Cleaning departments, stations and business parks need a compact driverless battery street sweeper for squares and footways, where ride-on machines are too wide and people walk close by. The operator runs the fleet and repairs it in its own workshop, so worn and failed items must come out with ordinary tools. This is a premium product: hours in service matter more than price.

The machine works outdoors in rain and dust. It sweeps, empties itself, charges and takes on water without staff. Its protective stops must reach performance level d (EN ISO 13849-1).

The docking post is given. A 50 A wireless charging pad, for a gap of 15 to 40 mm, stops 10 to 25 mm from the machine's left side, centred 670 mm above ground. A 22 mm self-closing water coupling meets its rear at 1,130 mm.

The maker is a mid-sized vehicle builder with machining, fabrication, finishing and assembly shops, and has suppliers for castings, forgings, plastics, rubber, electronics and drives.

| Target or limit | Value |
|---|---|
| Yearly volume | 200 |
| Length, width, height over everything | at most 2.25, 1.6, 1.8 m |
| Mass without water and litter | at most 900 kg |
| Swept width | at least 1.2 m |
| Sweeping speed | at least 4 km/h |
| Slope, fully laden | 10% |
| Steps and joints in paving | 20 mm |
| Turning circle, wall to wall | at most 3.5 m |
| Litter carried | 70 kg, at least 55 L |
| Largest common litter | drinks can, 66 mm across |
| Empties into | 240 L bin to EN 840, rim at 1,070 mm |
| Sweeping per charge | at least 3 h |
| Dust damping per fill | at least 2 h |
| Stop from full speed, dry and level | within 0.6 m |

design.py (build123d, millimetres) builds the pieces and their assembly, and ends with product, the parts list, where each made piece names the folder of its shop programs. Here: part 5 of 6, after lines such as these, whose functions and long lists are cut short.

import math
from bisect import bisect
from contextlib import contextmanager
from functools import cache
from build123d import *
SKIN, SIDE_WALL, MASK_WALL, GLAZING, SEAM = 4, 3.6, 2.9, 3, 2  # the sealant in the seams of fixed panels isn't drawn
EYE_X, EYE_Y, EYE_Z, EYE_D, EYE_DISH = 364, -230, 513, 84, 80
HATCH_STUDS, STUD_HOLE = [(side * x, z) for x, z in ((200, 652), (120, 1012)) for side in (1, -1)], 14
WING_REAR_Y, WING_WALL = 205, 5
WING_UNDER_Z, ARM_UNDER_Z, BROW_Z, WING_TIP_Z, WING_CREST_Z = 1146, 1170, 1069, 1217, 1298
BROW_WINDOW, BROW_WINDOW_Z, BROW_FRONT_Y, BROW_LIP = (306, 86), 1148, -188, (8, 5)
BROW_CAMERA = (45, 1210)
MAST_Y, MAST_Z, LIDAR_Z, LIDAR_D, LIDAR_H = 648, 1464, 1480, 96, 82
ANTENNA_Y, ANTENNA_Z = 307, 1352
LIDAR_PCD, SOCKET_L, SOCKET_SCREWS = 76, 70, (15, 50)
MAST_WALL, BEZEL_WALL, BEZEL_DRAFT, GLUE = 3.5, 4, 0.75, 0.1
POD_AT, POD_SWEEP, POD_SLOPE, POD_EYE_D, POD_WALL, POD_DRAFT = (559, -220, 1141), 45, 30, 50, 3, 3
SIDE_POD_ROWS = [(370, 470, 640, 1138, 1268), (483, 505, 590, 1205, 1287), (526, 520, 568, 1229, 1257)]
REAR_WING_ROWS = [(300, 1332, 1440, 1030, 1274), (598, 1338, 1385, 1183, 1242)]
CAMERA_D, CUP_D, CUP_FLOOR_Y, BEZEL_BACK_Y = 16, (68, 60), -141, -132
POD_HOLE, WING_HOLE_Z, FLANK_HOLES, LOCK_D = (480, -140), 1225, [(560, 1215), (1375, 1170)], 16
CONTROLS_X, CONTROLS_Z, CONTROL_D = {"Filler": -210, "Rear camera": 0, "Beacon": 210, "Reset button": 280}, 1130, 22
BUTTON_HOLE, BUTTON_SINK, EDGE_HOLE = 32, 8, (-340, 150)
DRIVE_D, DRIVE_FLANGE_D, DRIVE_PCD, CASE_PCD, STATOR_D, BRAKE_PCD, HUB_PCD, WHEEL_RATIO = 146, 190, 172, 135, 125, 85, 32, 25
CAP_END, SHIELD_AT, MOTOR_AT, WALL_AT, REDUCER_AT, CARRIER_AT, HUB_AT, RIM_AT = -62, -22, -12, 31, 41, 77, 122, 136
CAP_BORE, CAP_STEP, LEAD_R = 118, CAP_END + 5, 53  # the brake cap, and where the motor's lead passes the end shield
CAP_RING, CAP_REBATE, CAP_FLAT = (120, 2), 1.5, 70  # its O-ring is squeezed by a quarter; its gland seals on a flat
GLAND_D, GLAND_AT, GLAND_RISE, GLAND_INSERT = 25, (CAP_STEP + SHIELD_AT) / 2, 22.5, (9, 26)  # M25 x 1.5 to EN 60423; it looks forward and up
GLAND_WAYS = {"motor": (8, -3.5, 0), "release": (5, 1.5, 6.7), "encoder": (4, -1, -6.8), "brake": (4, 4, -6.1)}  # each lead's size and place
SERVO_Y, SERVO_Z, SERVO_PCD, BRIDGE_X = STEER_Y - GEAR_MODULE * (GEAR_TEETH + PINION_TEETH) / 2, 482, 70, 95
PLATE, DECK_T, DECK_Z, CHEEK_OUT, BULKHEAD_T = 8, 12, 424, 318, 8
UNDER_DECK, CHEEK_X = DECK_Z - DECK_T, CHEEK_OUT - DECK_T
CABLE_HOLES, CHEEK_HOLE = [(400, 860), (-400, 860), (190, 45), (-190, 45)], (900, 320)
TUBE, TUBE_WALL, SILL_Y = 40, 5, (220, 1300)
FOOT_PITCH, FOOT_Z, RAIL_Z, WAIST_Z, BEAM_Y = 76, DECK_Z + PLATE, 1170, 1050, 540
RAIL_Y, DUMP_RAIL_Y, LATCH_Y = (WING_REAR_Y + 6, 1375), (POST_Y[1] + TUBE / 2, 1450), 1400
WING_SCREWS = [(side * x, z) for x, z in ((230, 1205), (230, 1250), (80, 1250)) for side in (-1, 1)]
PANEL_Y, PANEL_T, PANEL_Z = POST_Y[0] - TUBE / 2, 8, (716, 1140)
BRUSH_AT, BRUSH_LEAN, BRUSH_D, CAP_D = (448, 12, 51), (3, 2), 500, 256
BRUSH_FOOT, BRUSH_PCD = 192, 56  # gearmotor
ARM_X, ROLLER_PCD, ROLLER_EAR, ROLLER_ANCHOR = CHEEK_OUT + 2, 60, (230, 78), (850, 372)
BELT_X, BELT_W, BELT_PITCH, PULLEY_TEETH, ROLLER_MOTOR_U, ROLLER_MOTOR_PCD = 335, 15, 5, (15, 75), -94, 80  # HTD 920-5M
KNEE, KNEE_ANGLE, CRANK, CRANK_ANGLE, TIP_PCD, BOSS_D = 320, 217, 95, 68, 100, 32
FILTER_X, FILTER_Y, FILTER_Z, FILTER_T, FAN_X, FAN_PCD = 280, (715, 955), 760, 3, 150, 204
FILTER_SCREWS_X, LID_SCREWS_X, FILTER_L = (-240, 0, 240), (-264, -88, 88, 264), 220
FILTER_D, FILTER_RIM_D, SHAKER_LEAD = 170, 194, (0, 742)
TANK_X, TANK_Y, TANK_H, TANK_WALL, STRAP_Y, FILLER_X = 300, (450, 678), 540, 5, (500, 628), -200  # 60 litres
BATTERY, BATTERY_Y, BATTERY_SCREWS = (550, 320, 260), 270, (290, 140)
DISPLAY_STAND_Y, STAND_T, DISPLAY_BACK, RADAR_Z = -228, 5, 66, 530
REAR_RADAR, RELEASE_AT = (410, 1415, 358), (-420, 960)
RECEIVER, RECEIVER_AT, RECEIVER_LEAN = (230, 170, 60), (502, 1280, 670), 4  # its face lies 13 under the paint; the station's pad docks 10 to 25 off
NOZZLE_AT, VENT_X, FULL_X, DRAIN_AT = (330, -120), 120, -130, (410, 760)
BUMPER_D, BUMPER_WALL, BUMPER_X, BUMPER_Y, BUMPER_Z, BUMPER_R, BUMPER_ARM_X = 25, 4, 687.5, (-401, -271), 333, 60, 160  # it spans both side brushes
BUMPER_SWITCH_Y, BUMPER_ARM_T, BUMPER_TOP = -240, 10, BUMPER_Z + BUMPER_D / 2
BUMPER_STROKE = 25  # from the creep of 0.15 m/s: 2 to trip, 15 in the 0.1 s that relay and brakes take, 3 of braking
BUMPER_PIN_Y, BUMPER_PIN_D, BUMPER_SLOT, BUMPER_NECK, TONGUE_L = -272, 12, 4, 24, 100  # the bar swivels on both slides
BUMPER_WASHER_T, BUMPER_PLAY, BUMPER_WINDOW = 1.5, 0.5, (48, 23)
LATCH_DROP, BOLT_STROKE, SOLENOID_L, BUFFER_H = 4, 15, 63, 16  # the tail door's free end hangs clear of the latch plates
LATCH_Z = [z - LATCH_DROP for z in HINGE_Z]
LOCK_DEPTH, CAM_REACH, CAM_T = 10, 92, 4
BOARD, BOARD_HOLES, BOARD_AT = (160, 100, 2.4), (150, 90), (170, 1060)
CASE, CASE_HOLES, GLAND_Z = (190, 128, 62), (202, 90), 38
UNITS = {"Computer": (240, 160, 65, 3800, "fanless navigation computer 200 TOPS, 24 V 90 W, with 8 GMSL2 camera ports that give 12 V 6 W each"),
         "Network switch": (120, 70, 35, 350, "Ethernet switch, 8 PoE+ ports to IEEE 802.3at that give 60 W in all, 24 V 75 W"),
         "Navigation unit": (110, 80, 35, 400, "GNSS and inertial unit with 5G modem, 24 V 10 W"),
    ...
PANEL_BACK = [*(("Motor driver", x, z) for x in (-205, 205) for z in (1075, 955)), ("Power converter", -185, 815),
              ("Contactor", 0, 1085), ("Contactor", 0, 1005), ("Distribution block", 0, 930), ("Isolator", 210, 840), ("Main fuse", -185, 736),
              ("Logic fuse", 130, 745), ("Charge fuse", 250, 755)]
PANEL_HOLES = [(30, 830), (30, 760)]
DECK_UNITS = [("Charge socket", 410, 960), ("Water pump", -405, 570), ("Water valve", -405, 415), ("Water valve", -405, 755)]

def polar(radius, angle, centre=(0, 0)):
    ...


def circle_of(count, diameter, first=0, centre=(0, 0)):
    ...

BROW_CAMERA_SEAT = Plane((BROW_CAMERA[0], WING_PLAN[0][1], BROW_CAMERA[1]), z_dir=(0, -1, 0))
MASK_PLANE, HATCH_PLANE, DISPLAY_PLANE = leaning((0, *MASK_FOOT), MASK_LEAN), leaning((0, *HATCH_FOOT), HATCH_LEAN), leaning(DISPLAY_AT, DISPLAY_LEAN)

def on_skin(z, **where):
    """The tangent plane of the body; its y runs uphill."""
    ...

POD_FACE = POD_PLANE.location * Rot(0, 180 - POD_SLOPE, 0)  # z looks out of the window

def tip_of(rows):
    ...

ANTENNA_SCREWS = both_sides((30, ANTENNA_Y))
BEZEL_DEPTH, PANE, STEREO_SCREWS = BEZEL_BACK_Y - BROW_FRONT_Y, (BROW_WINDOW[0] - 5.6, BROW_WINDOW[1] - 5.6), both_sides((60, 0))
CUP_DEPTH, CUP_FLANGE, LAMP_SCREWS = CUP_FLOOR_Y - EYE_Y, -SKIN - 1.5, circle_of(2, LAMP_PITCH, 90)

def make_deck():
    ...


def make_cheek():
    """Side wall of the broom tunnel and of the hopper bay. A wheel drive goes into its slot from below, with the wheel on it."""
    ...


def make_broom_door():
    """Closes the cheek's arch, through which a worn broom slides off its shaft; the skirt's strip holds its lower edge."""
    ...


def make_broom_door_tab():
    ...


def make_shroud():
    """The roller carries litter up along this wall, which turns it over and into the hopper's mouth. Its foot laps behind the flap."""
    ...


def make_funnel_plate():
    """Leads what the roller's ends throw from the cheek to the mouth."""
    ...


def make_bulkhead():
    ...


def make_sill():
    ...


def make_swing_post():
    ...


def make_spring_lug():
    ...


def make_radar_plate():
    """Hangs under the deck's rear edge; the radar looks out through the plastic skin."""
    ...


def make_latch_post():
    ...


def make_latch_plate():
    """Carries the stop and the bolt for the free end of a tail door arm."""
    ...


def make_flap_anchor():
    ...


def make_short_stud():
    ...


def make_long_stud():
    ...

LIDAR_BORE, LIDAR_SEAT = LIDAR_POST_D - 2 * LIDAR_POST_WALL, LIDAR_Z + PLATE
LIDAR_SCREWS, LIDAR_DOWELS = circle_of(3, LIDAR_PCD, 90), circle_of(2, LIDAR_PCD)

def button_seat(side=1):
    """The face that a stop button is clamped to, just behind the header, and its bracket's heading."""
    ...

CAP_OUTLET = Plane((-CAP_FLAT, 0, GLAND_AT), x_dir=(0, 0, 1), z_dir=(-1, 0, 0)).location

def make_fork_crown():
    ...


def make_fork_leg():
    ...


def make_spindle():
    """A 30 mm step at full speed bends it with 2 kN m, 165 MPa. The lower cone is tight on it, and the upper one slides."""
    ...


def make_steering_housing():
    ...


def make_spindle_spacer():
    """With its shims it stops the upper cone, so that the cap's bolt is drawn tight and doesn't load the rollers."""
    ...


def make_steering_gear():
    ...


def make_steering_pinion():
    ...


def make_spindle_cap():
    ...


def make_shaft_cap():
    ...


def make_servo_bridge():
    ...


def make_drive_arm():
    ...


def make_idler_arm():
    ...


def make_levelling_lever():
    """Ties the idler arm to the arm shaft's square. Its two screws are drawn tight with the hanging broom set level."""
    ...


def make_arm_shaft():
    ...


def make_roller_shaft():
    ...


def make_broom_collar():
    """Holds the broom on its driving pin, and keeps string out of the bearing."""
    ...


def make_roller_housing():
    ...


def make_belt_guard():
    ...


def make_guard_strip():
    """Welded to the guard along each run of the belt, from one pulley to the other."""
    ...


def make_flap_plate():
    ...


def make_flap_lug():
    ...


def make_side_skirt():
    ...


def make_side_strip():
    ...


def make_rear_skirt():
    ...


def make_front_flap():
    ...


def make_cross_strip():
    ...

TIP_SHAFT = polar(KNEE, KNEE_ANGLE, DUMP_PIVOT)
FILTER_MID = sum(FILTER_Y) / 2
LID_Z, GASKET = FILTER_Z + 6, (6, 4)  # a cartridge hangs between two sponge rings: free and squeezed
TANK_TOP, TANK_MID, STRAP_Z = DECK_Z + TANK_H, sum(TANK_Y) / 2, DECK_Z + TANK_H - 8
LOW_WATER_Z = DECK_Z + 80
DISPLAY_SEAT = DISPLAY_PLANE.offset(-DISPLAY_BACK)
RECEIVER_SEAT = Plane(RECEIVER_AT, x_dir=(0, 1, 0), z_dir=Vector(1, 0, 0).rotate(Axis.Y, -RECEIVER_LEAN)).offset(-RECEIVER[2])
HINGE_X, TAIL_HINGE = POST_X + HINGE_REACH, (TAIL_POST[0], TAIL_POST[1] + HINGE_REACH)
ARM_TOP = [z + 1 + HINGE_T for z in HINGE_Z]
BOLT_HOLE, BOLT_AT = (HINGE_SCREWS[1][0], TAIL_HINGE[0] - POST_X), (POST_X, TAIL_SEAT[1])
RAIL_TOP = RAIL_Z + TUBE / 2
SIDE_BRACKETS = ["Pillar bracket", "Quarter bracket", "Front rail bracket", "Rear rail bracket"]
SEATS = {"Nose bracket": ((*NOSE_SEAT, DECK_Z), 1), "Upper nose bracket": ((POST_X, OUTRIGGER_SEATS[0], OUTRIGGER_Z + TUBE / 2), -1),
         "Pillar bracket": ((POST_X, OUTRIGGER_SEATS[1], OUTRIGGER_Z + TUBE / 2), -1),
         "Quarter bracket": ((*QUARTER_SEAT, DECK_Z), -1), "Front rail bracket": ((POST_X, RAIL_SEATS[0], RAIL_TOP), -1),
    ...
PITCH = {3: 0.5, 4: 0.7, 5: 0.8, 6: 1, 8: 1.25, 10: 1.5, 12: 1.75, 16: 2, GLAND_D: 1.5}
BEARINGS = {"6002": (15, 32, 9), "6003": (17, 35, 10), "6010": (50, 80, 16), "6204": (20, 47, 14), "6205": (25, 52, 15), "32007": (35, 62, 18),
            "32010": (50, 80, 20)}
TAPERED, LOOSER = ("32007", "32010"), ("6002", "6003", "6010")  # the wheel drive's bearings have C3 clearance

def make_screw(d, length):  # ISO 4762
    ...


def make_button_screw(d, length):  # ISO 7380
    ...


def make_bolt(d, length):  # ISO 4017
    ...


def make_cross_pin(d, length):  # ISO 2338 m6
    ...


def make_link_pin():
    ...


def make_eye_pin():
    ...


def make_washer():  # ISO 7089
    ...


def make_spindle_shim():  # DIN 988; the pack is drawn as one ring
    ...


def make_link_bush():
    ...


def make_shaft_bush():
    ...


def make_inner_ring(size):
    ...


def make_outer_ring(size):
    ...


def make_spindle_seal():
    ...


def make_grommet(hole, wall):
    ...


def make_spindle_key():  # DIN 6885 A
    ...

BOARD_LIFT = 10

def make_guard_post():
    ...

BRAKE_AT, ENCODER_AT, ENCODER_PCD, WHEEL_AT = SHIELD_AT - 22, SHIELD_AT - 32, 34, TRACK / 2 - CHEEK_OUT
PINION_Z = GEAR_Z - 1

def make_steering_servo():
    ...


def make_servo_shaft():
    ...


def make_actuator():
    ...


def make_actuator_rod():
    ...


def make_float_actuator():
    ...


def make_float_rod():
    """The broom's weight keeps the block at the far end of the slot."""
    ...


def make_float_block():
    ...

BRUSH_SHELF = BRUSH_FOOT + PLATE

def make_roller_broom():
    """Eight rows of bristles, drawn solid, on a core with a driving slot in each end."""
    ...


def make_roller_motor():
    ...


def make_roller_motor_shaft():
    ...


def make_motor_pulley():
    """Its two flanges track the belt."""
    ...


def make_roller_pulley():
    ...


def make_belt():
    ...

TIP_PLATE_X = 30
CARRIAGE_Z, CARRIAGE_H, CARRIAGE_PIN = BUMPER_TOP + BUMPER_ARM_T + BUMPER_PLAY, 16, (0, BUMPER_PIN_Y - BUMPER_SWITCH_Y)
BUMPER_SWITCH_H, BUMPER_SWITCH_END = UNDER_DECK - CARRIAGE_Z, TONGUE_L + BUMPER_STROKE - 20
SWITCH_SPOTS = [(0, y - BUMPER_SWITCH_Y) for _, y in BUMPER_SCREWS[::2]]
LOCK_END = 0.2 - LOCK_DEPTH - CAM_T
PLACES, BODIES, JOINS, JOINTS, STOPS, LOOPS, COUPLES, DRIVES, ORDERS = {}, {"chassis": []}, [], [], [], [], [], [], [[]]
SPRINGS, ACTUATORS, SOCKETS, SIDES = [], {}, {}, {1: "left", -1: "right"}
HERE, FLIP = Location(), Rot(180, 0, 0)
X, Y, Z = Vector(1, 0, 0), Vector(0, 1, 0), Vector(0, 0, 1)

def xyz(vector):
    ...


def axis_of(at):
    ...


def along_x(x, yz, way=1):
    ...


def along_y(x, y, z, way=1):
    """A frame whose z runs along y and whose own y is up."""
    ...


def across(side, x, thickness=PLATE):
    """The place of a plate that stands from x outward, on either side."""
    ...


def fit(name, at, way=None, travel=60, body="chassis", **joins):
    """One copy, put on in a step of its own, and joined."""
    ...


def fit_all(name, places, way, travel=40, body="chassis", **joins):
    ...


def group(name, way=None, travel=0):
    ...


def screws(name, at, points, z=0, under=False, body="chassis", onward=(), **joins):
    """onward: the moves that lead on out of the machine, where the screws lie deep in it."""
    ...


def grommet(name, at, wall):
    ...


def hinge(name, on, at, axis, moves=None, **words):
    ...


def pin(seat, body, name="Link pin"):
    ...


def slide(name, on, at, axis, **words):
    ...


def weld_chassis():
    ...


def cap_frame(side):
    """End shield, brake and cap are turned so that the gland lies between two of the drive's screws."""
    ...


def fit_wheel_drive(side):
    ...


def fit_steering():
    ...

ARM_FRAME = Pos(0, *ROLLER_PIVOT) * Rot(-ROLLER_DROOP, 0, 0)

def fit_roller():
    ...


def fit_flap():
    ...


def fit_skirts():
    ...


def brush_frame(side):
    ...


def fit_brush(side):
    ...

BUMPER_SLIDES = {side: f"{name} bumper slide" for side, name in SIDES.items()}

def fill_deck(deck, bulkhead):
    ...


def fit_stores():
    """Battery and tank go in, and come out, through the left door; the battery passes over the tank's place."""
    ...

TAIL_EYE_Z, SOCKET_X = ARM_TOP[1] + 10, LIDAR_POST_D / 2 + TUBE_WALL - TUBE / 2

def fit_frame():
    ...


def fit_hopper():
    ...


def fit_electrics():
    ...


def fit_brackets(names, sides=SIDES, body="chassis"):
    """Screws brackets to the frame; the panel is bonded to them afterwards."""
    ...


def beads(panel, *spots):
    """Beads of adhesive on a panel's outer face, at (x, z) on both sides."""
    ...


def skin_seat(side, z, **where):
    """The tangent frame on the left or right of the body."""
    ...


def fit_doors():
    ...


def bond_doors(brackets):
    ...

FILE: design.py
def fit_skin():
    pads = {side: fit_brackets(SIDE_BRACKETS, [side]) for side in SIDES}
    stays = fit_doors()
    bond_doors(stays)
    nose_seats, header_seats = fit_brackets(["Nose bracket", "Upper nose bracket"]), fit_brackets(["Header bracket", "Outer header bracket"])
    roof_seats = fit_brackets(["Front roof bracket", "Rear roof bracket"])
    flanks = {side: fit(f"{name.title()} side", HERE, X * side, 300, glue=pads[side]) for side, name in SIDES.items()}
    with group("nose", -Y, 450):
        nose = fit("Nose", HERE, glue=nose_seats)
        for side in SIDES:
            at = along_y(side * EYE_X, EYE_Y, EYE_Z, -1)
            ring = fit("Bond ring", at * Pos(0, 0, CUP_FLANGE - 0.3), Y, 10, glue=nose)
            fit("Lamp cup", at, Y, 20, glue=ring)
            fit("Lamp", at * Pos(0, 0, -CUP_DEPTH - POD_WALL), Y, 20)
            screws("Button screw M3x10", at, LAMP_SCREWS, -CUP_DEPTH, onward=[Y * -120])
    studs = [on_skin(z, x=x).location for x, z in HATCH_STUDS]
    with group("face panel", DISPLAY_PLANE.z_dir, 40):  # it comes off for service, after four thumb nuts behind the side doors
        pane = fit("Display window", HERE)
        panel = fit("Face panel", HATCH_PLANE.location, -Y, 20, glue=beads(pane, (150, 765), (150, 927)))
        fit("Hatch gasket", HATCH_PLANE.location, -HATCH_PLANE.z_dir, 10, glue=panel)
        fit_all("Bonded stud", studs, -HATCH_PLANE.z_dir, 10, glue=panel)
    for at in studs:
        fit("Thumb nut", at * Pos(0, 0, -SKIN - 0.15), [axis_of(at) * -14, Y * (60 - at.position.Y), Z * 700])
    fit("Mask", MASK_PLANE.location, MASK_PLANE.z_dir, 300, glue=beads(nose, (365, 700), (380, 810), (250, 1062)))
    with group("wing", -Y, 600):
        wing = fit("Wing", HERE)
        fit_all("Wing insert", [along_y(x, WING_REAR_Y, z) for x, z in WING_SCREWS], Y, 10, press=wing)
        fit("Camera", BROW_CAMERA_SEAT.location, -Y, 30, glue=wing)
        at = along_y(0, BEZEL_BACK_Y, BROW_WINDOW_Z, -1)
        with group("brow", -Y, 80):
            bezel = fit("Brow bezel", at, glue=wing)
            fit("Stereo camera", at * Pos(0, 0, BEZEL_WALL), -Y)
            screws("Screw M5x12", at, STEREO_SCREWS, 0, True)
            fit("Brow window", at * Pos(0, 0, BEZEL_DEPTH - GLAZING - 0.5 + GLUE), -Y, 10, glue=bezel)
        for side, name in SIDES.items():
            pod = fit(f"{name.title()} pod", HERE, -Z, 20, glue=wing)
            eye = Plane((side * POD_AT[0], *POD_AT[1:]), z_dir=Vector(side * axis_of(POD_FACE).X, *tuple(axis_of(POD_FACE))[1:])).location
            fit("Depth camera", eye, axis_of(eye), 20, glue=pod)
    screws("Screw M5x12", along_y(0, RAIL_Y[0], 0), WING_SCREWS)
    with group("header", Y, 200):
        header = fit("Tail header", HERE, glue=header_seats)
        for name, x in CONTROLS_X.items():
            at = skin_seat(1, CONTROLS_Z, x=x, rear=True)
            fit(name, at, axis_of(at), 60)
            fit("Control nut", at * Pos(0, 0, -SKIN - 0.9), -axis_of(at), 60)
    for side in SIDES:
        at = button_seat(side)[0]
        fit("Stop button", at, axis_of(at), 60)
        fit("Control nut", at * Pos(0, 0, -STAND_T), [axis_of(at) * -42, X * side * -60, Z * -200, Y * 300])
    with group("roof", Z, 200):
        roof = fit("Roof", HERE, glue=roof_seats)
        fit("Roof seal", HERE, -Z, 20, glue=roof)
        grommet("Grommet 36x3.5", Pos(0, MAST_Y, MAST_Z - MAST_WALL), fit("Mast", HERE, Z, 20, glue=roof))
        with group("antenna", Z, 20):
            fit("Antenna plinth", HERE, glue=roof)
            fit("Antenna", Pos(0, ANTENNA_Y, ANTENNA_Z), Z, 10)
            screws("Screw M5x12", HERE, ANTENNA_SCREWS, ANTENNA_Z - MAST_WALL, True)
    at = Pos(0, MAST_Y, LIDAR_Z)
    with group("lidar", Z, 320):
        post = fit("Lidar post", Pos(0, MAST_Y, RAIL_TOP))
        plate = fit("Lidar plate", at, Z, 10, weld=post)
        fit_all("Cross pin 4x12", [at * Pos(x, y, 1) for x, y in LIDAR_DOWELS], Z, 14, press=plate)
        fit("Lidar", at * Pos(0, 0, PLATE), Z, 10)
        screws("Button screw M5x16", at, LIDAR_SCREWS, 0, True)
    screws("Screw M6x10", along_x(SOCKET_X + TUBE / 2, (MAST_Y, RAIL_TOP)), [(0, z) for z in SOCKET_SCREWS],
           onward=[X * 70, Y * 560, Z * -330, Y * 600])
    panel = fit("Tail door", HERE, Y, 100, "tail door", glue=stays[0])
    fit("Safety edge", HERE, Y, 20, "tail door", glue=panel)
    for side, name in SIDES.items():
        for part, rows in (("side pod", SIDE_POD_ROWS), ("rear wing", REAR_WING_ROWS)):
            fin = fit(f"{name.title()} {part}", HERE, X * side, 200, glue=flanks[side])
            x, y, z = tip_of(rows).origin
            fit("Camera", along_x(side * x, (y, z), side), X * side, 30, glue=fin)
        fit("Wing cap", across(side, REAR_WING_ROWS[0][0] - POD_WALL - GLUE, POD_WALL), Y + Z, 60, glue=fin)


def fit_bumper():
    """The bar is pinned to both slides. Hit off centre, it swivels about the far pin, and 9 to 50 N push the near slide back."""
    with group("bumper", -Y, 250):
        tube = fit("Bumper", Pos(0, 0, BUMPER_Z), body="bumper")
        for side, arm in zip(SIDES, ("Bumper arm", "Slotted bumper arm")):
            fit(arm, Pos(side * BUMPER_ARM_X, 0, BUMPER_TOP), Z, 10, "bumper", weld=tube)
        fit_all("Bumper plug", [along_y(side * BUMPER_X, BUMPER_Y[1], BUMPER_Z) for side in SIDES], Y, 20, "bumper", press=tube)
    pins = {side: Pos(side * BUMPER_ARM_X, BUMPER_PIN_Y, CARRIAGE_Z) * FLIP for side in SIDES}
    for k, (side, name) in enumerate(BUMPER_SLIDES.items(), 1):
        fit("Bumper washer", pins[side] * Pos(0, 0, BUMPER_PLAY + BUMPER_ARM_T), -Z, 20, name)
        pin(pins[side], name, "Bumper pin")
        slide(name, "chassis", (side * BUMPER_ARM_X, BUMPER_SWITCH_Y, UNDER_DECK - TUBE), Y, range=[0, BUMPER_STROKE])
        STOPS.extend({"joint": name, "at": end, "between": [f"Bumper carriage-{k}", f"Bumper switch-{k}"]} for end in (0, BUMPER_STROKE))
    middle = Z * (BUMPER_PLAY + BUMPER_ARM_T / 2)
    hinge("bumper", BUMPER_SLIDES[1], pins[1].position - middle, Z)
    LOOPS.append({"between": ["bumper", BUMPER_SLIDES[-1]], "type": "slot", "at": xyz(pins[-1].position - middle), "axis": xyz(Z), "along": xyz(X)})


def lay_out():
    deck, bulkhead = weld_chassis()
    fit_flap()
    fit_roller()
    fit_skirts()
    fit_steering()
    for side in SIDES:
        fit_wheel_drive(side)
        fit_brush(side)
    fill_deck(deck, bulkhead)
    fit_frame()
    fit_hopper()
    fit_electrics()
    fit_stores()
    fit_skin()
    fit_bumper()


# ---------------------------------------------------------------- parts list
GREEN, GLOSS, MATT, ZINC_PLATED = "#b4dc14 paint", "#0c0c0c paint", "#1a1a1a paint", "zinc steel"
MADE = {
    ("ABS", GREEN): "Nose, Left side, Right side, Left door, Right door, Tail door, Tail header, Lamp cup",
    ("ABS", GLOSS): "Mask, Face panel, Roof, Left pod, Right pod, Left side pod, Right side pod, Left rear wing, Right rear wing, Wing cap, "
                    "Mast, Antenna plinth, Brow bezel",
    ("PC", "#141414 plastic"): "Display window, Brow window",
    ("PA6", GLOSS): "Wing",
    ("HDPE", "white plastic"): "Water tank",
    ("acetal (POM)", "black plastic"): "Brush cap",
    ("rubber EPDM", "black rubber"): "Side skirt, Rear skirt, Front flap",
    ("foam", "black rubber"): "Mouth seal, Air seal",
    ("FR4", "green plastic"): "Controller board",
    ("mild steel S235", MATT): "Deck, Cheek, Shroud, Bulkhead, Funnel plate, Broom door, Broom door tab, Sill, Brush hanger, Swing boss, Swing post, Spring lug, Hanger stud, "
                               "Flap anchor, Short stud, Long stud, Radar plate, Latch post, Latch plate, Foot, Front post, Rear post, Tail post, Dump rail, Button bracket, "
                               "Mast cross tube, Lidar socket, Service prop, Shaker bar, "
                               "Top rail, Waist rail, Outrigger, Front cross tube, Wing plate, Rear cross tube, Lift beam, Lift lug, Hinge plate, Tail anchor, Fork crown, Fork leg, Servo bridge, "
                               "Left brush carrier, Right brush carrier, Brush link, Drive arm, Idler arm, Belt guard, Guard strip, Flap plate, Flap lug, Dump shaft, Dump arm, Dump lever, "
                               "Tip motor plate, Tip link, Filter wall, Filter end, Filter lid, Tank strap, Display stand, Bumper, Bumper arm, Door arm, Tail arm, "
                               "Slotted bumper arm, Link boss, Link journal, Receiver stand, Tail stile, Anchor stud",
    ("mild steel S235", ZINC_PLATED): "Spindle cap, Shaft cap, Side strip, Cross strip, Tip crank, Lock cam, Axle spacer, Steering housing, Levelling lever, "
                                      + ", ".join(SEATS),
    ("mild steel S235", GLOSS): "Lidar post, Lidar plate",
    ("spring steel", ZINC_PLATED): "Swing spring",
    ("steel C45", ZINC_PLATED): "Motor housing, Bearing carrier, Wheel hub, Spindle, Front axle, Arm shaft, Roller shaft, Tip shaft, Dump pin, Clevis pin",
    ("steel C45", "steel"): "Rotor shaft, Steering gear, Steering pinion, Spindle spacer",
    ("aluminium 6061-T6", "aluminium"): "End shield, Brake cap, Roller housing, Broom collar, Electrics panel",
    ("stainless steel 304", "stainless steel"): "Hopper side, Hopper tub, Hopper lid, Hopper pad, Hopper boss, Hopper stud",
}


def thread(male, d, start, end, spots=((0, 0),), pitch=None):
    return [{"male": male, "d": d, "pitch": pitch or PITCH[d], "from": [x, y, start], "to": [x, y, end]} for x, y in spots]


def bought(what, finish, grams, *threads, **words):
    return {"bought": what, "finish": finish, "grams": grams, **({"threads": sum(threads, [])} if threads else {}), **words}


def one_unit(what, **parts):
    """The parts of one bought unit: name=(finish, grams, threads)."""
    return {name.replace("_", " "): bought(what, *words) for name, words in parts.items()}


BLACK, RUBBER_BLACK = "black plastic", "black rubber"
BOUGHT = {
    "Link pin": bought("shoulder screw 10 x 10, thread M8 x 8", "blackened steel", 19, thread(True, 8, 0, -8)),
    "Eye pin": bought("shoulder screw 10 x 20, thread M8 x 8", "blackened steel", 25, thread(True, 8, 0, -8)),
    "Tip pin": bought("shoulder screw 20 x 12, thread M16 x 18", "blackened steel", 110, thread(True, 16, 0, -18)),
    "Link bush": bought("flanged plain bearing 10 x 12 x 9", "bronze", 4, material="sintered bronze"),
    "Journal bush": bought("flanged plain bearing 16 x 18 x 12", "bronze", 6, material="sintered bronze"),
    "Shaft bush": bought("flanged plain bearing 20 x 23 x 9", "bronze", 10, material="sintered bronze"),
    "Dump bush": bought("flanged plain bearing 20 x 23 x 26", "bronze", 24, material="sintered bronze"),
    "Swing bush": bought("flanged plain bearing 30 x 34 x 26", "bronze", 42, material="sintered bronze"),
    "Hub seal": bought("lip seal 60 x 80 x 8", RUBBER_BLACK, 25, material="rubber NBR"),
    "Spindle seal": bought("lip seal 60 x 80 x 8", RUBBER_BLACK, 25, material="rubber NBR"),
    "Bumper pin": bought("stainless shoulder screw 12 x 12, thread M10 x 12", "stainless steel", 34, thread(True, 10, 0, -12)),
    "Bumper washer": bought("plastic thrust washer 12 x 24 x 1.5", BLACK, 1, material="acetal (POM)"),
    "Spindle shim": bought("shim rings DIN 988 35 x 45, 0.3 to 0.7 in all", "steel", 3),
    "Hub spacer": bought("ground spacer ring 50 x 58 x 2", "steel", 10),
    "Wave washer": bought("wave spring washer for a bearing of 32, 27 x 31.6 x 0.4, free height 3, 70 N at 2", "blackened steel", 0.6, material="spring steel", flexible=True),
    "Cap ring": {"bought": f"ORING {CAP_RING[0]}x{CAP_RING[1]}", "material": "rubber NBR"},
    "Drive gland": bought("venting cable gland M25 x 1.5 with an insert for leads of 8, 5, 4 and 4, IP68", "chrome", 75, thread(True, GLAND_D, 0, -8)),
    "E-clip": {"bought": "DIN6799 12"},
    "Spindle key": bought("parallel key DIN 6885 A 8 x 7 x 20", "steel", 8),

    # The adhesive comes from a cartridge; each bed of it is drawn as a soft piece
    "Bond pad": bought("polyurethane structural adhesive, bed 36 x 36 x 2", "grey rubber", 3, material="rubber"),
    "Bond strip": bought("polyurethane structural adhesive, bead 40 x 14 x 2", "grey rubber", 1, material="rubber"),
    "Bond ring": bought("polyurethane structural adhesive, ring 85 x 93 x 2", "grey rubber", 3, material="rubber"),
    "Bonded stud": bought("bonding fastener with a flat head of 18 and a stud M5 x 12", "stainless steel", 4, thread(True, 5, 0, -12)),
    "Thumb nut": bought("flanged knurled nut M5", ZINC_PLATED, 14, thread(False, 5, 0, -8)),
    "Hatch gasket": bought("self-adhesive sponge rubber tape 7 x 2", RUBBER_BLACK, 8, material="foam"),
    "Roof seal": bought("self-adhesive sponge rubber strip 18 x 18", RUBBER_BLACK, 45, material="foam"),
    "Strap pad": bought("self-adhesive sponge rubber pad 120 x 30 x 18", RUBBER_BLACK, 15, material="foam"),
    "Safety edge": bought("rubber safety edge 40 x 30 with two contacts, 740 long", RUBBER_BLACK, 500, material="rubber EPDM"),
    "Door buffer": bought("rubber-sleeved stop pin 16 x 16, stud M6", RUBBER_BLACK, 7, thread(True, 6, 0, -PLATE), material="rubber"),
    **one_unit("solenoid bolt M16, sprung shut, 24 V 25 W, stroke 15, with position switch", Bolt_solenoid=(ZINC_PLATED, 230, thread(True, 16, 0, -PLATE)), Door_bolt=("steel", 18)),
    **one_unit("over-centre hand lever with detent, for two Bowden cables, with position switch", Release_base=(ZINC_PLATED, 420), Release_lever=("red paint", 180)),
    "Board case": bought("sealed hood 190 x 128 x 62 with gasket and multiple cable gland, IP67", "grey plastic", 420),
    "Wing insert": {"bought": "INSERT M5x5"},
    "Guard post": bought("hexagon standoff M6 x 30", ZINC_PLATED, 19, thread(True, 6, 0, -PLATE), thread(False, 6, 30, 16)),
    "Board post": bought("hexagon standoff M3 x 10", "brass", 2, thread(True, 3, 0, -6), thread(False, 3, BOARD_LIFT, 2)),
    "Lock nut": bought("panel nut M16 x 1", ZINC_PLATED, 4, thread(False, LOCK_D, 0, -3, pitch=1)),
    "Control nut": bought("panel nut M22 x 1", ZINC_PLATED, 5, thread(False, CONTROL_D, 0, -3, pitch=1)),
    **one_unit("frameless motor 125 mm, 48 V 1 kW, 4.5 N m", Stator=("copper", 1750), Rotor=("steel", 900)),
    **one_unit("spring-applied brake 24 V 20 W, 10 N m, with hand release by Bowden cable", Brake=("blackened steel", 950, thread(False, 3, BRAKE_AT, BRAKE_AT + 9, circle_of(2, ENCODER_PCD, 90))),
               Brake_disc=("steel", 90)),
    **one_unit("magnetic safety encoder 44 mm, sin/cos, PL d, 5 V", Encoder=(BLACK, 25), Encoder_ring=("steel", 12)),
    **one_unit("planetary reducer set 25:1, 300 N m", Reducer_ring=("steel", 2100), Reducer_sun=("steel", 40),
               Reducer_carrier=("steel", 1900, thread(False, 8, CARRIER_AT + 1, CARRIER_AT - 21, circle_of(4, HUB_PCD)))),
    **{name: bought("press-on solid tyre 300 x 100 for a rim of 216, vulcanised to its steel band", finish, grams, material=material)
       for name, finish, grams, material in (("Tyre", RUBBER_BLACK, 3600, "rubber"), ("Tyre band", "steel", 2700, "mild steel S235"))},
    "Rear rim": bought("steel wheel centre 216 x 100, 4 holes on 100", MATT, 5400),
    "Front rim": bought("cast iron wheel centre 216 x 100, bore 52", MATT, 7300),
    **one_unit("servo 48 V 300 W with brake, absolute encoder and planetary gearbox 20:1",
               Steering_servo=(MATT, 3400, thread(False, 5, 0, 12, circle_of(4, SERVO_PCD, 45))),
               Servo_shaft=("steel", 120, thread(False, 6, PINION_Z + 0.5 - SERVO_Z, PINION_Z + 15.5 - SERVO_Z))),
    **one_unit("self-locking lead-screw actuator 24 V 60 W, 1500 N, stroke 100, with end switches and position sensor", Actuator=("aluminium", 1000), Actuator_rod=("chrome", 200)),
    **one_unit("self-locking lead-screw actuator 24 V 60 W, 1500 N, stroke 100, with slotted eye and block, end switches and position sensor",
               Float_actuator=("aluminium", 1000), Float_rod=("chrome", 380), Float_block=("bronze", 40)),
    **one_unit("self-locking lead-screw actuator 24 V 500 W, 15000 N, stroke 350, with safety nut, end switches and position sensor",
               Lift_actuator=("aluminium", 8600), Lift_rod=("chrome", 1800)),
    **one_unit("worm gear motor 24 V 150 W, 30:1, shaft 20", Brush_motor=(MATT, 2900, thread(False, 6, 0, 14, circle_of(4, BRUSH_PCD, 45))), Brush_spindle=("blackened steel", 290)),
    "Side brush": bought("side brush 500 mm, polypropylene bristles", BLACK, 1600, material="PP"),
    "Roller broom": bought("roller broom 254 x 590, polypropylene bristles", BLACK, 5200, material="PP"),
    **one_unit("brushless motor 48 V 600 W, 3000 rpm", Roller_motor=(MATT, 4300, thread(False, 6, 0, -14, circle_of(4, ROLLER_MOTOR_PCD, 45))), Roller_motor_shaft=("steel", 65)),
    "Motor pulley": bought("timing pulley HTD 15-5M-15 with two flanges, bore 12 with flat", "steel", 60),
    "Roller pulley": bought("timing pulley HTD 75-5M-15, bore 20 with flat", "aluminium", 340),
    "Belt": bought("timing belt HTD 920-5M-15", RUBBER_BLACK, 55, material="rubber"),
    **one_unit("self-locking worm gear motor 24 V 120 W, 900:1, hollow shaft 20, with position sensor",
               Tip_motor=(MATT, 6400, thread(False, 8, TIP_PLATE_X, TIP_PLATE_X - 16, circle_of(4, TIP_PCD, 45))), Tip_sleeve=("steel", 500)),
    "Filter": bought("pleated filter cartridge 170 x 220, 1.2 m2, with an M8 boss in its closed end", "white plastic", 1100, thread(False, 8, -FILTER_L, 12 - FILTER_L)),
    "Filter gasket": bought("self-adhesive sponge rubber ring 176 x 194 x 6", RUBBER_BLACK, 6, material="foam"),
    "Clinch nut": {"bought": "CLINCH M6"},
    **one_unit("centrifugal fan with brushless motor and CAN driver, 48 V 250 W", Fan=(MATT, 3200), Impeller=("aluminium", 450)),
    "Battery": bought("LiFePO4 battery 51.2 V 173 Ah with protection board and thermistors, IP67", "grey paint", 80000),
    **{name: bought(f"{words[4]}, IP67", "dark grey paint", words[3]) for name, words in UNITS.items()},
    "Charge receiver": bought("wireless charge receiver 58 V 50 A, for a gap of 15 to 40, IP67", "dark grey paint", 5200),
    **one_unit("bumper slide with return spring 25 N, stroke 25, and two safety contacts",
               Bumper_switch=(MATT, 900, thread(False, 8, BUMPER_SWITCH_H, BUMPER_SWITCH_H - 14, SWITCH_SPOTS)),
               Bumper_carriage=("steel", 970, thread(False, 10, 0, CARRIAGE_H - 1, [CARRIAGE_PIN]))),
    "Bumper plug": bought("ribbed tube plug 25", RUBBER_BLACK, 5, material="rubber EPDM"),
    "Nozzle": bought("spray nozzle M12 with hose tail, 0.2 L/min at 3 bar", "brass", 35, thread(True, 12, 0, -DECK_T)),
    "Level switch": bought("optical level switch with barbed shank 16, three wires, 5 V 15 mA, open collector", BLACK, 20),
    "Tank fitting": bought("barbed tank fitting 16 with hose tail", BLACK, 12),
    "Tank grommet": bought("top-hat grommet 16 for a hole of 22", RUBBER_BLACK, 4, material="rubber EPDM"),
    "Drain": bought("hose tail M16", "brass", 30, thread(True, 16, 0, -DECK_T)),
    **{f"Grommet {hole}x{wall}": bought(f"cable grommet for a hole of {hole} in {wall} mm", RUBBER_BLACK, hole * wall // 40 + 2, material="rubber EPDM")
       for hole, wall in ((50, 12), (40, 12), (50, 8), (16, 6), (LIDAR_BORE, TUBE_WALL), (36, MAST_WALL))},
    "Filler": bought("self-sealing water coupling M22 with a flow regulator for 6 L/min and hose tail", "stainless steel", 110, thread(True, CONTROL_D, 0, -18, pitch=1)),
    "Stop button": bought("emergency stop button 22 mm, two contacts", "red plastic", 60, thread(True, CONTROL_D, 0, -16, pitch=1)),
    "Reset button": bought("sealed push button M22, one contact", "blue plastic", 30, thread(True, CONTROL_D, 0, -21, pitch=1)),
    "Rear camera": bought("sealed fisheye camera M22, 190 degrees, PoE 2 W", BLACK, 45, thread(True, CONTROL_D, 0, -21, pitch=1)),
    "Beacon": bought("sealed LED beacon with sounder M22, 24 V 3 W", "orange plastic", 70, thread(True, CONTROL_D, 0, -21, pitch=1)),
    **one_unit("quarter-turn lock M16 with detent", Lock=("dark grey paint", 9, thread(True, LOCK_D, 0, 1 - LOCK_DEPTH, pitch=1)),
               Lock_barrel=("dark grey paint", 12, thread(False, 5, LOCK_END, LOCK_END + 10))),
    "Lidar": bought("spinning lidar, 32 lines, PoE 10 W", GLOSS, 850, thread(False, 5, 0, 12, LIDAR_SCREWS)),
    "Antenna": bought("GNSS and 5G antenna 144 mm", GLOSS, 380, thread(False, 5, 0, 10, [(x, 0) for x, _ in ANTENNA_SCREWS])),
    "Stereo camera": bought("stereo camera, GMSL2 with power over coax, 12 V 5 W", BLACK, 420, thread(False, 5, 0, 10, STEREO_SCREWS)),
    "Camera": bought("sealed camera 16 mm, GMSL2 with power over coax, 12 V 1 W", BLACK, 15),
    "Depth camera": bought("sealed time-of-flight camera 50 mm, PoE 3 W", BLACK, 55),
    "Lamp": bought("sealed LED lamp with a lens of 34 x 17, 24 V 6 W", BLACK, 70, thread(False, 3, 0, -9, LAMP_SCREWS)),
}
STANDARDS = {"Screw": "ISO4762", "Button screw": "ISO7380", "Bolt": "ISO4017", "Cross pin": "ISO2338", "Washer": "ISO7089"}
BEARING_GRAMS = {"6002": 30, "6003": 39, "6010": 260, "6204": 106, "6205": 128, "32007": 220, "32010": 370}


def parts_list():
    pieces = {name: {"folder": name.lower().replace(" ", "_"), "material": material, "finish": finish}
              for (material, finish), names in MADE.items() for name in names.split(", ")}
    pieces.update(BOUGHT)
    for name in PLACES.keys() - pieces.keys():
        kind, size = name.rsplit(" ", 1)
        if kind in STANDARDS:
            pieces[name] = {"bought": f"{STANDARDS[kind]} {size}"}
        else:
            size = name.split()[1]
            what = f"tapered roller bearing {size}" if size in TAPERED else f"sealed ball bearing {size}-2RS" + " C3" * (size in LOOSER)
            pieces[name] = bought(f"{what}, " + " x ".join(map(str, BEARINGS[size])), "steel", BEARING_GRAMS[size] / 2)
    return {name: pieces[name] for name in PLACES}


# ---------------------------------------------------------------- cables and hoses
def lead(diameter, finish, *points):
    """A cable through points; one that rides on a moving body is given as (body, point)."""
    stops = [(p[0], Vector(p[1])) if isinstance(p, tuple) and isinstance(p[0], str) else ("chassis", Vector(p)) for p in points]
    ways = [(b - a).normalized() for (_, a), (_, b) in zip(stops, stops[1:])]
    return {"d": diameter, "finish": f"{finish} rubber",
            "through": [[body, xyz(at), xyz((before + after).normalized())] for (body, at), before, after in zip(stops, ways[:1] + ways, ways + ways[-1:])]}


def socket(name, k=0):
    """Where a cable comes square to a boxed unit, and where it ends in the socket."""
    return [(SOCKETS[name][k] * Pos(0, 0, z)).position for z in (45, 0)]


def plug(name, k=0):
    return socket(name, k)[::-1]


def on_board(x, y):
    """Through the case's gland to a terminal."""
    spot = lambda u, v, height: (BOARD_AT[0] + u, PANEL_Y - PANEL_T - height, BOARD_AT[1] + v)
    return [*(spot(u - CASE[0] / 2, 0, GLAND_Z) for u in (-45, -16, 2)), spot(x - 6, 0.8 * y, GLAND_Z), spot(x, y, BOARD_LIFT + 12)]


def to_input(k):
    return on_board(-30 + 14 * k, 43)


def off_actuator(name, tube=36, pin_d=10):
    return [(f"{name} actuator", (ACTUATORS[name] * Pos(0, 1.5 * tube + reach, 1.4 * pin_d + tube / 2)).position) for reach in (2, 22)]


def harness():
    forward = [[(x, y, z) for y in (380, PANEL_Y, 170)] for x, z in PANEL_HOLES]  # through the panel's two holes
    rearward = [way[::-1] for way in forward]
    outputs = [on_board(-44 + 20 * i, -40) for i in range(6)]
    alleys = {1: [(400, 830, 600), (392, 760, 950), (385, 560, 1000), (300, 425, 900)],  # on the left it keeps clear of the battery's way out
              -1: [(-400, 800, 590), (-400, 480, 680), (-330, 400, 745)]}
    alley = alleys.get
    over_tank = lambda x: [(1.5 * x, 715, 1030), (x, 540, 1095)]
    to_board = (45, 140, 1000)
    up_front = lambda side: [(side * 390, 700, 1095), (side * 390, 330, 1000), (side * 370, 200, 960), (side * 250, 130, 940)]  # outside the posts
    riser = lambda side: [(side * 190, 45, 385), (side * 190, 45, 460), (side * 190, 50, 690)]  # up through the deck, ahead of the battery
    chute = [(0, 262, 1205), (-10, 258, 1140), (-15, 232, 1040), (-40, 170, 990)]  # down from the roof, ahead of the panel
    battery = [(0, BATTERY_Y + 80, DECK_Z + BATTERY[2] + z) for z in (14, 60)]
    receiver = [RECEIVER_SEAT.from_local_coords((u - RECEIVER[0] / 2, 0, 20)) for u in (8, -40)]
    _, inlet_x, inlet_y = DECK_UNITS[0]
    cables = [lead(12, "orange", *battery, (-50, 400, 800), (-140, 410, 750), *socket("Main fuse")),
              lead(12, "orange", *plug("Main fuse"), (-120, 410, 770), (130, 415, 830), *socket("Isolator")),
              lead(12, "orange", *plug("Isolator"), (130, 440, 990), *socket("Contactor")),
              lead(12, "orange", *plug("Contactor"), (0, 427, 1045), *socket("Contactor", 1)),
              lead(12, "orange", *plug("Contactor", 1), (0, 420, 965), *socket("Distribution block")),
              lead(12, "black", *battery, (-20, 400, 850), *socket("Distribution block")),
              lead(14, "orange", *receiver, (400, 1000, 700), *alley(1)[1:], (290, 410, 800), *socket("Charge fuse")),
              lead(14, "orange", *[(inlet_x - x, inlet_y, DECK_Z + z) for x, z in ((20, 20), (40, 22), (85, 80))], (350, 900, 700), *alley(1)[1:], (290, 410, 800),
                   *socket("Charge fuse")),
              lead(4, "yellow", *[(inlet_x - x, inlet_y - 25, DECK_Z + 20) for x in (20, 40)], *alley(1), (120, 420, 780), *forward[1], *socket("Safety relay")),
              lead(10, "orange", *plug("Charge fuse"), (240, 410, 795), *socket("Isolator")),
              lead(10, "orange", *plug("Distribution block"), (-90, 410, 870), *socket("Power converter")),
              lead(5, "orange", *plug("Isolator"), (170, 410, 795), *socket("Logic fuse")),
              lead(5, "orange", *plug("Logic fuse"), (80, 410, 750), *forward[1], *socket("Logic converter")),
              lead(5, "black", *plug("Distribution block"), *forward[0], *socket("Logic converter")),
              lead(10, "red", *plug("Power converter"), (-70, 420, 780), *forward[1], *socket("Actuator driver")),
              lead(8, "red", *plug("Logic converter"), (200, 150, 825), *socket("Fuse block")),
              lead(6, "red", *plug("Fuse block"), (90, 150, 900), to_board, *on_board(-70, -18)),
              lead(5, "red", *plug("Fuse block"), (200, 130, 890), *socket("Safety relay")),
              lead(4, "yellow", *plug("Computer"), (20, 130, 980), *socket("Safety relay")),
              lead(5, "red", *plug("Fuse block"), (-30, 140, 850), *socket("Network switch")),
              *[lead(6, "yellow", *plug("Safety relay"), *rearward[0], (60, 430, z), *socket("Contactor", k)) for k, z in enumerate((1000, 940))],  # coil and mirror contact
              lead(5, "yellow", *plug("Safety relay"), (0, 120, 850), *socket("Actuator driver")),
              *[lead(4, "yellow", *plug("Safety relay"), to_board, *way) for way in (*map(to_input, range(3)), *outputs[:2])],
              lead(4, "black", *[(TANK_X + x, TANK_MID, LOW_WATER_Z) for x in (24, 60)], (385, 480, 680), (330, 420, 745), (120, 420, 760), *forward[1], to_board, *to_input(3)),
              lead(6, "red", *plug("Fuse block"), (0, 150, 930), *socket("Computer")),
              lead(5, "green", *plug("Computer"), (-20, 160, 1050), *on_board(70, 26)),
              lead(5, "green", *plug("Computer"), (-200, 140, 900), *socket("Actuator driver")),
              lead(5, "green", *plug("Computer"), (-40, 150, 900), *rearward[0], (20, 400, 790), *battery[::-1])]
    for name, x in (("Network switch", -210), ("Navigation unit", -100)):
        cables.append(lead(6, "blue", *plug("Computer"), (x, 150, 965), *socket(name)))
    for k, (_, x, z) in enumerate(PANEL_BACK[:4]):
        cables += [lead(10, "orange", *plug("Distribution block"), (x / 2, 410, (z + 930) / 2), *socket("Motor driver", k)),
                   lead(5, "green", *plug("Computer"), (-40, 140, 900), *rearward[0], (x / 2, 425, z - 60), *socket("Motor driver", k)),
                   lead(5, "yellow", *plug("Safety relay"), *rearward[0], (x / 2, 435, z - 70), *socket("Motor driver", k))]
    motor = [("roller lift", (ARM_FRAME * Pos(x, ROLLER_MOTOR_U, 0)).position) for x in (ARM_X - 150, ARM_X - 185)]
    tip = along_x(0, TIP_SHAFT) * Rot(0, 0, KNEE_ANGLE - 90)
    cables += [lead(9, "orange", *motor, (130, 170, 360), *riser(1), *rearward[1], (150, 430, 900), *socket("Motor driver", 2)),
               lead(9, "orange", (0, SERVO_Y + 43, SERVO_Z + 200), (0, -20, SERVO_Z + 205), *rearward[1], (-120, 430, 900), *socket("Motor driver", 0)),
               lead(6, "black", *[("flap actuator", (ACTUATORS["flap"] * Pos(-x, 36, 32)).position) for x in (18, 40)], (-140, 220, 370), (-186, 110, 370), *riser(-1), *socket("Actuator driver")),
               lead(6, "black", *off_actuator("roller lift"), (-385, 875, 320), (-400, 862, 400), (-400, 860, 470), *alley(-1), (-100, 420, 760), *forward[1],
                    *socket("Actuator driver")),
               lead(6, "black", *off_actuator("tail door"), (-470, 1230, 740), (-410, 1100, 610), *alley(-1), (-100, 420, 760), *forward[1], *socket("Actuator driver")),
               lead(9, "black", *[("hopper lift actuator", (ACTUATORS["hopper lift"] * Pos(x, 62, 52)).position) for x in (30, 55)], (110, 560, 1110), (80, 430, 1050),
                    *forward[0], *socket("Actuator driver")),
               lead(7, "black", *[("hopper lift", (tip * Pos(36, -170, TIP_PLATE_X - z)).position) for z in (69, 105)], ("hopper lift", (-95, 1215, 1050)),
                    ("hopper lift", (-130, 1265, 1092)), (-170, 1200, 1085), (-130, 1000, 1100), (-100, 560, 1100), (-50, 430, 980), *forward[0], *socket("Actuator driver")),
               lead(5, "black", *plug("Shaker"), *[(*SHAKER_LEAD, FILTER_Z + z) for z in (-45, 0, 50)], *over_tank(0), (30, 430, 950), *forward[0], to_board, *outputs[4]),
               lead(5, "black", *plug("Water valve", 1), (-402, 700, 620), *alley(-1)[1:], (-100, 420, 760), *forward[1], *socket("Actuator driver"))]
    under_deck = lambda side: [(side * 380, 1250, 360), (side * 400, 930, 350), (side * 400, 862, 395), (side * 400, 860, 460), *alley(side), (side * 120, 420, 780)]
    bolts = [[(*BOLT_AT, z - drop) for drop in (SOLENOID_L, SOLENOID_L + 22)] for z in LATCH_Z]
    edge = on_skin(EDGE_HOLE[1], x=EDGE_HOLE[0], rear=True)
    cables += [lead(5, "black", *bolts[0], (329, 1450, 345), (329, 1390, 350), *under_deck(1), *forward[1], *socket("Actuator driver")),
               lead(5, "black", *bolts[1], (390, 1440, 700), (405, 1250, 730), (400, 1000, 720), *alley(1)[1:], (120, 420, 780), *forward[1], *socket("Actuator driver")),
               lead(4, "yellow", *[("tail door", edge.from_local_coords((0, 0, z))) for z in (0, -25)], ("tail door", (-330, 1525, 440)),
                    *[("tail door", (*polar(105, -angle, TAIL_HINGE), ARM_TOP[0] + 14)) for angle in (5, 40, 75)],  # tied along the swan neck
                    (-390, 1340, 520), (-410, 1100, 610), *alley(-1), (-100, 420, 760), *forward[1], *socket("Safety relay")),
               lead(4, "yellow", *[(RELEASE_AT[0] + x, RELEASE_AT[1], DECK_Z + 15) for x in (16, 40)], (-380, 880, 540), *alley(-1), (-100, 420, 760), *forward[1], *socket("Safety relay"))]
    for name, output in (("Water pump", 2), ("Water valve", 3)):
        cables.append(lead(5, "black", *plug(name), (-400, 400, 700), (-300, 400, 750), (-100, 420, 760), *forward[1], to_board, *outputs[output]))
    for k, (side, name) in enumerate(SIDES.items()):
        inside = lambda u, v, z: (cap_frame(side) * Pos(u, v, z)).position
        gland = lambda way, z: (cap_frame(side) * CAP_OUTLET * Pos(*GLAND_WAYS[way][1:], z)).position
        outlet = lambda way: [*(gland(way, z) for z in (7, *GLAND_INSERT, 45)), (side * 282, 905, 275), (side * CHEEK_X, *CHEEK_HOLE),
                              (side * 380, 890, 335), (side * 400, 862, 395), (side * 400, 860, 440)]
        spread = lambda way: [*outlet(way), *alley(side)]
        driver = socket("Motor driver", 3 if side > 0 else 1)
        release = [(RELEASE_AT[0] + 8 * side, RELEASE_AT[1] - y, DECK_Z + 30) for y in (34, 55)]
        over_deck = [(375, 885, 490), (345, 975, 470), (280, 998, 460), (-280, 998, 460), (-345, 970, 470), (-370, 900, 490)] if side > 0 else [(-410, 875, 475)]
        radar = [(side * REAR_RADAR[0], REAR_RADAR[1] + 11, REAR_RADAR[2] - z) for z in (45, 65)]
        brush = brush_frame(side) * Rot(0, side * BRUSH_LEAN[1], 0) * Pos(0, 0, BRUSH_SHELF + 34)
        across_roof = [(side * 200, 420, 1215), (side * 40, 310, 1225), *chute, *socket("Computer")]
        stop = button_seat(side)[0]
        cables += [lead(8, "orange", inside(-LEAD_R, 0, -8), *[inside(u, 0, z) for u, z in (polar(24, -angle, (-LEAD_R - 24, -19)) for angle in (0, 30, 60))],
                        *spread("motor"), (side * 260, 420, 880), *driver),
                   lead(4, "green", inside(-21, -7, -49), inside(-45, -7, -49), gland("encoder", -6), *spread("encoder"), (side * 120, 420, 760), *forward[1], *socket("Safety relay")),
                   lead(4, "green", *plug("Safety relay"), *rearward[0], (side * 120, 440, 900), *driver),  # the encoder's signal, looped on
                   lead(4, "black", gland("brake", -23), *spread("brake"), (side * 120, 420, 760), *forward[1], *socket("Safety relay")),
                   lead(5, "grey", gland("release", -23), *outlet("release"), *over_deck, *release[::-1]),
                   lead(5, "yellow", *radar, (side * 400, 1380, 290), *under_deck(side), *forward[1], *socket("Safety relay")),
                   lead(8, "black", *[(f"{name} carrier", (brush * Pos(0, y, 0)).position) for y in (161, 185)],
                        *[(f"{name} swing", (side * x, y, z)) for x, y, z in ((445, 195, 345), (436, 135, 400), (436, 125, 470), (432, 70, 660))], (side * 300, 40, 730), *socket("Actuator driver")),
                   lead(6, "black", *off_actuator(f"{name} brush lift"), (side * 340, 30, 660), (side * 250, 60, 740), *socket("Actuator driver")),
                   lead(7, "orange", *[(side * (FAN_X - 20), FILTER_MID, LID_Z + z) for z in (148, 180)], *over_tank(side * 60), (side * 40, 430, 1000), *socket("Distribution block")),
                   lead(4, "green", *[(side * (FAN_X - 20), FILTER_MID + 20, LID_Z + z) for z in (148, 180)], *over_tank(side * 50), (side * 20, 430, 960), *forward[0],
                        (-40, 140, 900), *socket("Computer")),
                   lead(4, "black", *[(side * EYE_X, CUP_FLOOR_Y + y, EYE_Z) for y in (30, 60)], (side * 290, -10, 640), (side * 150, 90, 900), to_board, *outputs[5]),
                   lead(5, "yellow", *[(side * BUMPER_ARM_X, BUMPER_SWITCH_Y + y, 400) for y in (BUMPER_SWITCH_END, BUMPER_SWITCH_END + 40)], (side * 185, -20, 375), *riser(side), *socket("Safety relay")),
                   lead(5, "yellow", *[(stop * Pos(0, 0, z)).position for z in (-45, -60)], (side * 350, 1380, 1100), (side * 390, 1250, 1105), *up_front(side),
                        *socket("Safety relay")),
                   lead(4, "blue", (side * 552, -213, 1153), (side * 520, -180, 1140), *[(side * POD_HOLE[0], POD_HOLE[1], ARM_UNDER_Z + z) for z in (-14, 14)], (side * 455, -105, 1200),
                        (side * 350, 70, 1205), (side * 60, 130, WING_HOLE_Z), (0, WING_REAR_Y, WING_HOLE_Z), *chute, *socket("Network switch")),
                   lead(4, "blue", (side * 508, 544, 1243), (side * 460, 556, 1238), *[(skin_seat(side, 1215, y=560) * Pos(0, 0, z)).position for z in (0, -20)],
                        (side * 345, 550, 1215), *across_roof),
                   lead(4, "blue", (side * 580, 1360, 1212), (side * 480, 1378, 1205), *[(skin_seat(side, 1170, y=1375) * Pos(0, 0, z)).position for z in (0, -25)],
                        (side * 390, 1280, 1115), (side * 390, 700, 1110), (side * 345, 500, 1110), *across_roof),
                   lead(8, "clear", (-405, 390, DECK_Z + 30), (-410, 330, DECK_Z + 60), (-430, 150, 680), (side * 150 - 150, -30, 600),
                        *[(side * NOZZLE_AT[0], NOZZLE_AT[1], DECK_Z + z) for z in (50, 14)])]
    control = lambda name, *depths: [(skin_seat(1, CONTROLS_Z, x=CONTROLS_X[name], rear=True) * Pos(0, 0, -depth)).position for depth in depths]
    fill_y = DECK_UNITS[-1][2]
    wing = [(0, 100, WING_HOLE_Z), (0, WING_REAR_Y, WING_HOLE_Z), *chute, *socket("Computer")]
    return cables + [
        lead(6, "blue", *[(0, MAST_Y, z) for z in (LIDAR_SEAT, RAIL_TOP, RAIL_Z, RAIL_Z - 20, RAIL_Z - 35)], (0, 600, 1105), (-10, 440, 1060), (20, 420, 900), *forward[0], *socket("Network switch")),
        lead(4, "blue", *control("Rear camera", 22, 45), (0, 1300, 1115), (-20, 560, 1105), (-20, 430, 980), *forward[0], *socket("Network switch")),
        lead(4, "black", *control("Beacon", 22, 45), (130, 1300, 1115), (100, 560, 1100), (70, 430, 1000), *forward[0], *socket("Actuator driver")),
        lead(4, "yellow", *control("Reset button", 22, 45), (340, 1370, 1110), (390, 1250, 1110), *up_front(1), *socket("Safety relay")),
        lead(6, "blue", (0, ANTENNA_Y, ANTENNA_Z), (0, ANTENNA_Y, 1290), *chute, *socket("Navigation unit")),
        lead(6, "blue", (0, BEZEL_BACK_Y - 4, BROW_WINDOW_Z), (0, -80, BROW_WINDOW_Z), *wing),
        lead(4, "blue", *[(BROW_CAMERA[0], y, BROW_CAMERA[1]) for y in (-164, -100)], *wing),
        lead(5, "yellow", (0, DISPLAY_STAND_Y - 12, RADAR_Z + 45), (10, DISPLAY_STAND_Y - 12, 620), (115, DISPLAY_STAND_Y - 8, 660), (120, -100, 760), (160, 80, 900),
             *socket("Safety relay")),
        lead(6, "blue", *[DISPLAY_SEAT.from_local_coords((140, v, 9)) for v in (-70, -110)], (135, -150, 720), (-50, 100, 940), *socket("Computer")),
        lead(14, "clear", *control("Filler", 40, 62), (-215, 1360, 1112), (-250, 1200, 1118), (-330, 1080, 1115), (-415, 980, 1040), (-430, 880, 700),
             *[(-405, fill_y + y, DECK_Z + z) for y, z in ((70, 60), (25, 30))]),
        lead(14, "clear", *[(-405, fill_y - y, DECK_Z + z) for y, z in ((25, 30), (65, 60))], (-385, 680, 750), (-325, 630, 985), (-255, 590, 1045),
             *[(FILLER_X, TANK_MID, TANK_TOP + z) for z in (55, 24)]),
        lead(14, "clear", *[(VENT_X, TANK_MID, TANK_TOP + z) for z in (24, 50)], (VENT_X, 650, 1030), (140, 706, 950), (260, 706, 850), (390, 730, 720),
             *[(*DRAIN_AT, DECK_Z + z) for z in (90, 24)]),
        lead(4, "black", *[(FULL_X, TANK_MID, TANK_TOP + z) for z in (24, 45)], (FULL_X, 576, 1060), (FULL_X, 540, 1098), (-60, 430, 990), *forward[0], *socket("Computer")),
        lead(14, "clear", *[(x, TANK_MID, DECK_Z + 45) for x in (-TANK_X - 24, -365)]),
        lead(10, "clear", *[(-405, y, DECK_Z + 40) for y in (485, 440)])]


if __name__ == "__main__":
    lay_out()
    assembly = Compound(children=[
        PLACES["Deck"][0] * make_deck(),  # Deck-1
        PLACES["Bulkhead"][0] * make_bulkhead(),  # Bulkhead-1
        *[at * make_cheek() for at in PLACES["Cheek"]],  # Cheek
        PLACES["Shroud"][0] * make_shroud(),  # Shroud-1
        *[at * make_funnel_plate() for at in PLACES["Funnel plate"]],  # Funnel plate
        *[at * make_sill() for at in PLACES["Sill"]],  # Sill
        *[at * make_swing_post() for at in PLACES["Swing post"]],  # Swing post
        *[at * make_spring_lug() for at in PLACES["Spring lug"]],  # Spring lug
        *[at * make_radar_plate() for at in PLACES["Radar plate"]],  # Radar plate
        PLACES["Latch post"][0] * make_latch_post(),  # Latch post-1
        *[at * make_latch_plate() for at in PLACES["Latch plate"]],  # Latch plate
        PLACES["Flap anchor"][0] * make_flap_anchor(),  # Flap anchor-1
        PLACES["Long stud"][0] * make_long_stud(),  # Long stud-1
        *[at * make_shaft_bush() for at in PLACES["Shaft bush"]],  # Shaft bush
        *[at * make_grommet(40, 12) for at in PLACES["Grommet 40x12"]],  # Grommet 40x12
        *[at * make_grommet(50, 12) for at in PLACES["Grommet 50x12"]],  # Grommet 50x12
        PLACES["Flap plate"][0] * make_flap_plate(),  # Flap plate-1
        PLACES["Flap lug"][0] * make_flap_lug(),  # Flap lug-1
        *[at * make_link_bush() for at in PLACES["Link bush"]],  # Link bush

        PLACES["Front flap"][0] * make_front_flap(),  # Front flap-1
        *[at * make_cross_strip() for at in PLACES["Cross strip"]],  # Cross strip
        *[at * make_button_screw(6, 16) for at in PLACES["Button screw M6x16"]],  # Button screw M6x16
        *[at * make_link_pin() for at in PLACES["Link pin"]],  # Link pin
        *[at * make_actuator() for at in PLACES["Actuator"]],  # Actuator
        *[at * make_actuator_rod() for at in PLACES["Actuator rod"]],  # Actuator rod
        *[at * make_eye_pin() for at in PLACES["Eye pin"]],  # Eye pin
        PLACES["Roller shaft"][0] * make_roller_shaft(),  # Roller shaft-1
        *[at * make_cross_pin(8, 40) for at in PLACES["Cross pin 8x40"]],  # Cross pin 8x40
        PLACES["Roller broom"][0] * make_roller_broom(),  # Roller broom-1
        PLACES["Broom collar"][0] * make_broom_collar(),  # Broom collar-1
        *[at * make_roller_housing() for at in PLACES["Roller housing"]],  # Roller housing
        *[at * make_inner_ring("6204") for at in PLACES["Bearing 6204 inner ring"]],  # Bearing 6204 inner ring
        *[at * make_outer_ring("6204") for at in PLACES["Bearing 6204 outer ring"]],  # Bearing 6204 outer ring
        *[at * make_broom_door() for at in PLACES["Broom door"]],  # Broom door
        *[at * make_broom_door_tab() for at in PLACES["Broom door tab"]],  # Broom door tab
        *[at * make_button_screw(8, 16) for at in PLACES["Button screw M8x16"]],  # Button screw M8x16
        PLACES["Arm shaft"][0] * make_arm_shaft(),  # Arm shaft-1
        PLACES["Idler arm"][0] * make_idler_arm(),  # Idler arm-1
        *[at * make_short_stud() for at in PLACES["Short stud"]],  # Short stud
        PLACES["Levelling lever"][0] * make_levelling_lever(),  # Levelling lever-1
        *[at * make_washer() for at in PLACES["Washer M8"]],  # Washer M8
        PLACES["Drive arm"][0] * make_drive_arm(),  # Drive arm-1
        PLACES["Roller motor"][0] * make_roller_motor(),  # Roller motor-1
        PLACES["Roller motor shaft"][0] * make_roller_motor_shaft(),  # Roller motor shaft-1
        *[at * make_screw(6, 20) for at in PLACES["Screw M6x20"]],  # Screw M6x20
        *[at * make_shaft_cap() for at in PLACES["Shaft cap"]],  # Shaft cap
        *[at * make_screw(6, 16) for at in PLACES["Screw M6x16"]],  # Screw M6x16
        *[at * make_screw(5, 20) for at in PLACES["Screw M5x20"]],  # Screw M5x20
        PLACES["Motor pulley"][0] * make_motor_pulley(),  # Motor pulley-1
        PLACES["Roller pulley"][0] * make_roller_pulley(),  # Roller pulley-1
        PLACES["Belt"][0] * make_belt(),  # Belt-1
        *[at * make_guard_post() for at in PLACES["Guard post"]],  # Guard post
        PLACES["Belt guard"][0] * make_belt_guard(),  # Belt guard-1
        *[at * make_guard_strip() for at in PLACES["Guard strip"]],  # Guard strip
        *[at * make_screw(6, 10) for at in PLACES["Screw M6x10"]],  # Screw M6x10
        *[at * make_float_actuator() for at in PLACES["Float actuator"]],  # Float actuator
        *[at * make_float_rod() for at in PLACES["Float rod"]],  # Float rod
        *[at * make_float_block() for at in PLACES["Float block"]],  # Float block
        PLACES["Rear skirt"][0] * make_rear_skirt(),  # Rear skirt-1
        *[at * make_side_skirt() for at in PLACES["Side skirt"]],  # Side skirt
        *[at * make_side_strip() for at in PLACES["Side strip"]],  # Side strip
        PLACES["Steering housing"][0] * make_steering_housing(),  # Steering housing-1
        PLACES["Bearing 32010 inner ring"][0] * make_inner_ring("32010"),  # Bearing 32010 inner ring-1
        PLACES["Bearing 32010 outer ring"][0] * make_outer_ring("32010"),  # Bearing 32010 outer ring-1
        PLACES["Bearing 32007 inner ring"][0] * make_inner_ring("32007"),  # Bearing 32007 inner ring-1
        PLACES["Bearing 32007 outer ring"][0] * make_outer_ring("32007"),  # Bearing 32007 outer ring-1
        PLACES["Spindle seal"][0] * make_spindle_seal(),  # Spindle seal-1
        PLACES["Spindle"][0] * make_spindle(),  # Spindle-1
        PLACES["Spindle spacer"][0] * make_spindle_spacer(),  # Spindle spacer-1
        PLACES["Spindle shim"][0] * make_spindle_shim(),  # Spindle shim-1
        PLACES["Fork crown"][0] * make_fork_crown(),  # Fork crown-1
        *[at * make_fork_leg() for at in PLACES["Fork leg"]],  # Fork leg
        *[at * make_screw(10, 30) for at in PLACES["Screw M10x30"]],  # Screw M10x30
        *[at * make_bolt(12, 25) for at in PLACES["Bolt M12x25"]],  # Bolt M12x25
        PLACES["Spindle key"][0] * make_spindle_key(),  # Spindle key-1
        PLACES["Steering gear"][0] * make_steering_gear(),  # Steering gear-1
        *[at * make_spindle_cap() for at in PLACES["Spindle cap"]],  # Spindle cap
        PLACES["Servo bridge"][0] * make_servo_bridge(),  # Servo bridge-1
        PLACES["Steering servo"][0] * make_steering_servo(),  # Steering servo-1
        PLACES["Servo shaft"][0] * make_servo_shaft(),  # Servo shaft-1
        *[at * make_screw(5, 16) for at in PLACES["Screw M5x16"]],  # Screw M5x16
        PLACES["Steering pinion"][0] * make_steering_pinion(),  # Steering pinion-1
        *[at * make_screw(8, 16) for at in PLACES["Screw M8x16"]],  # Screw M8x16
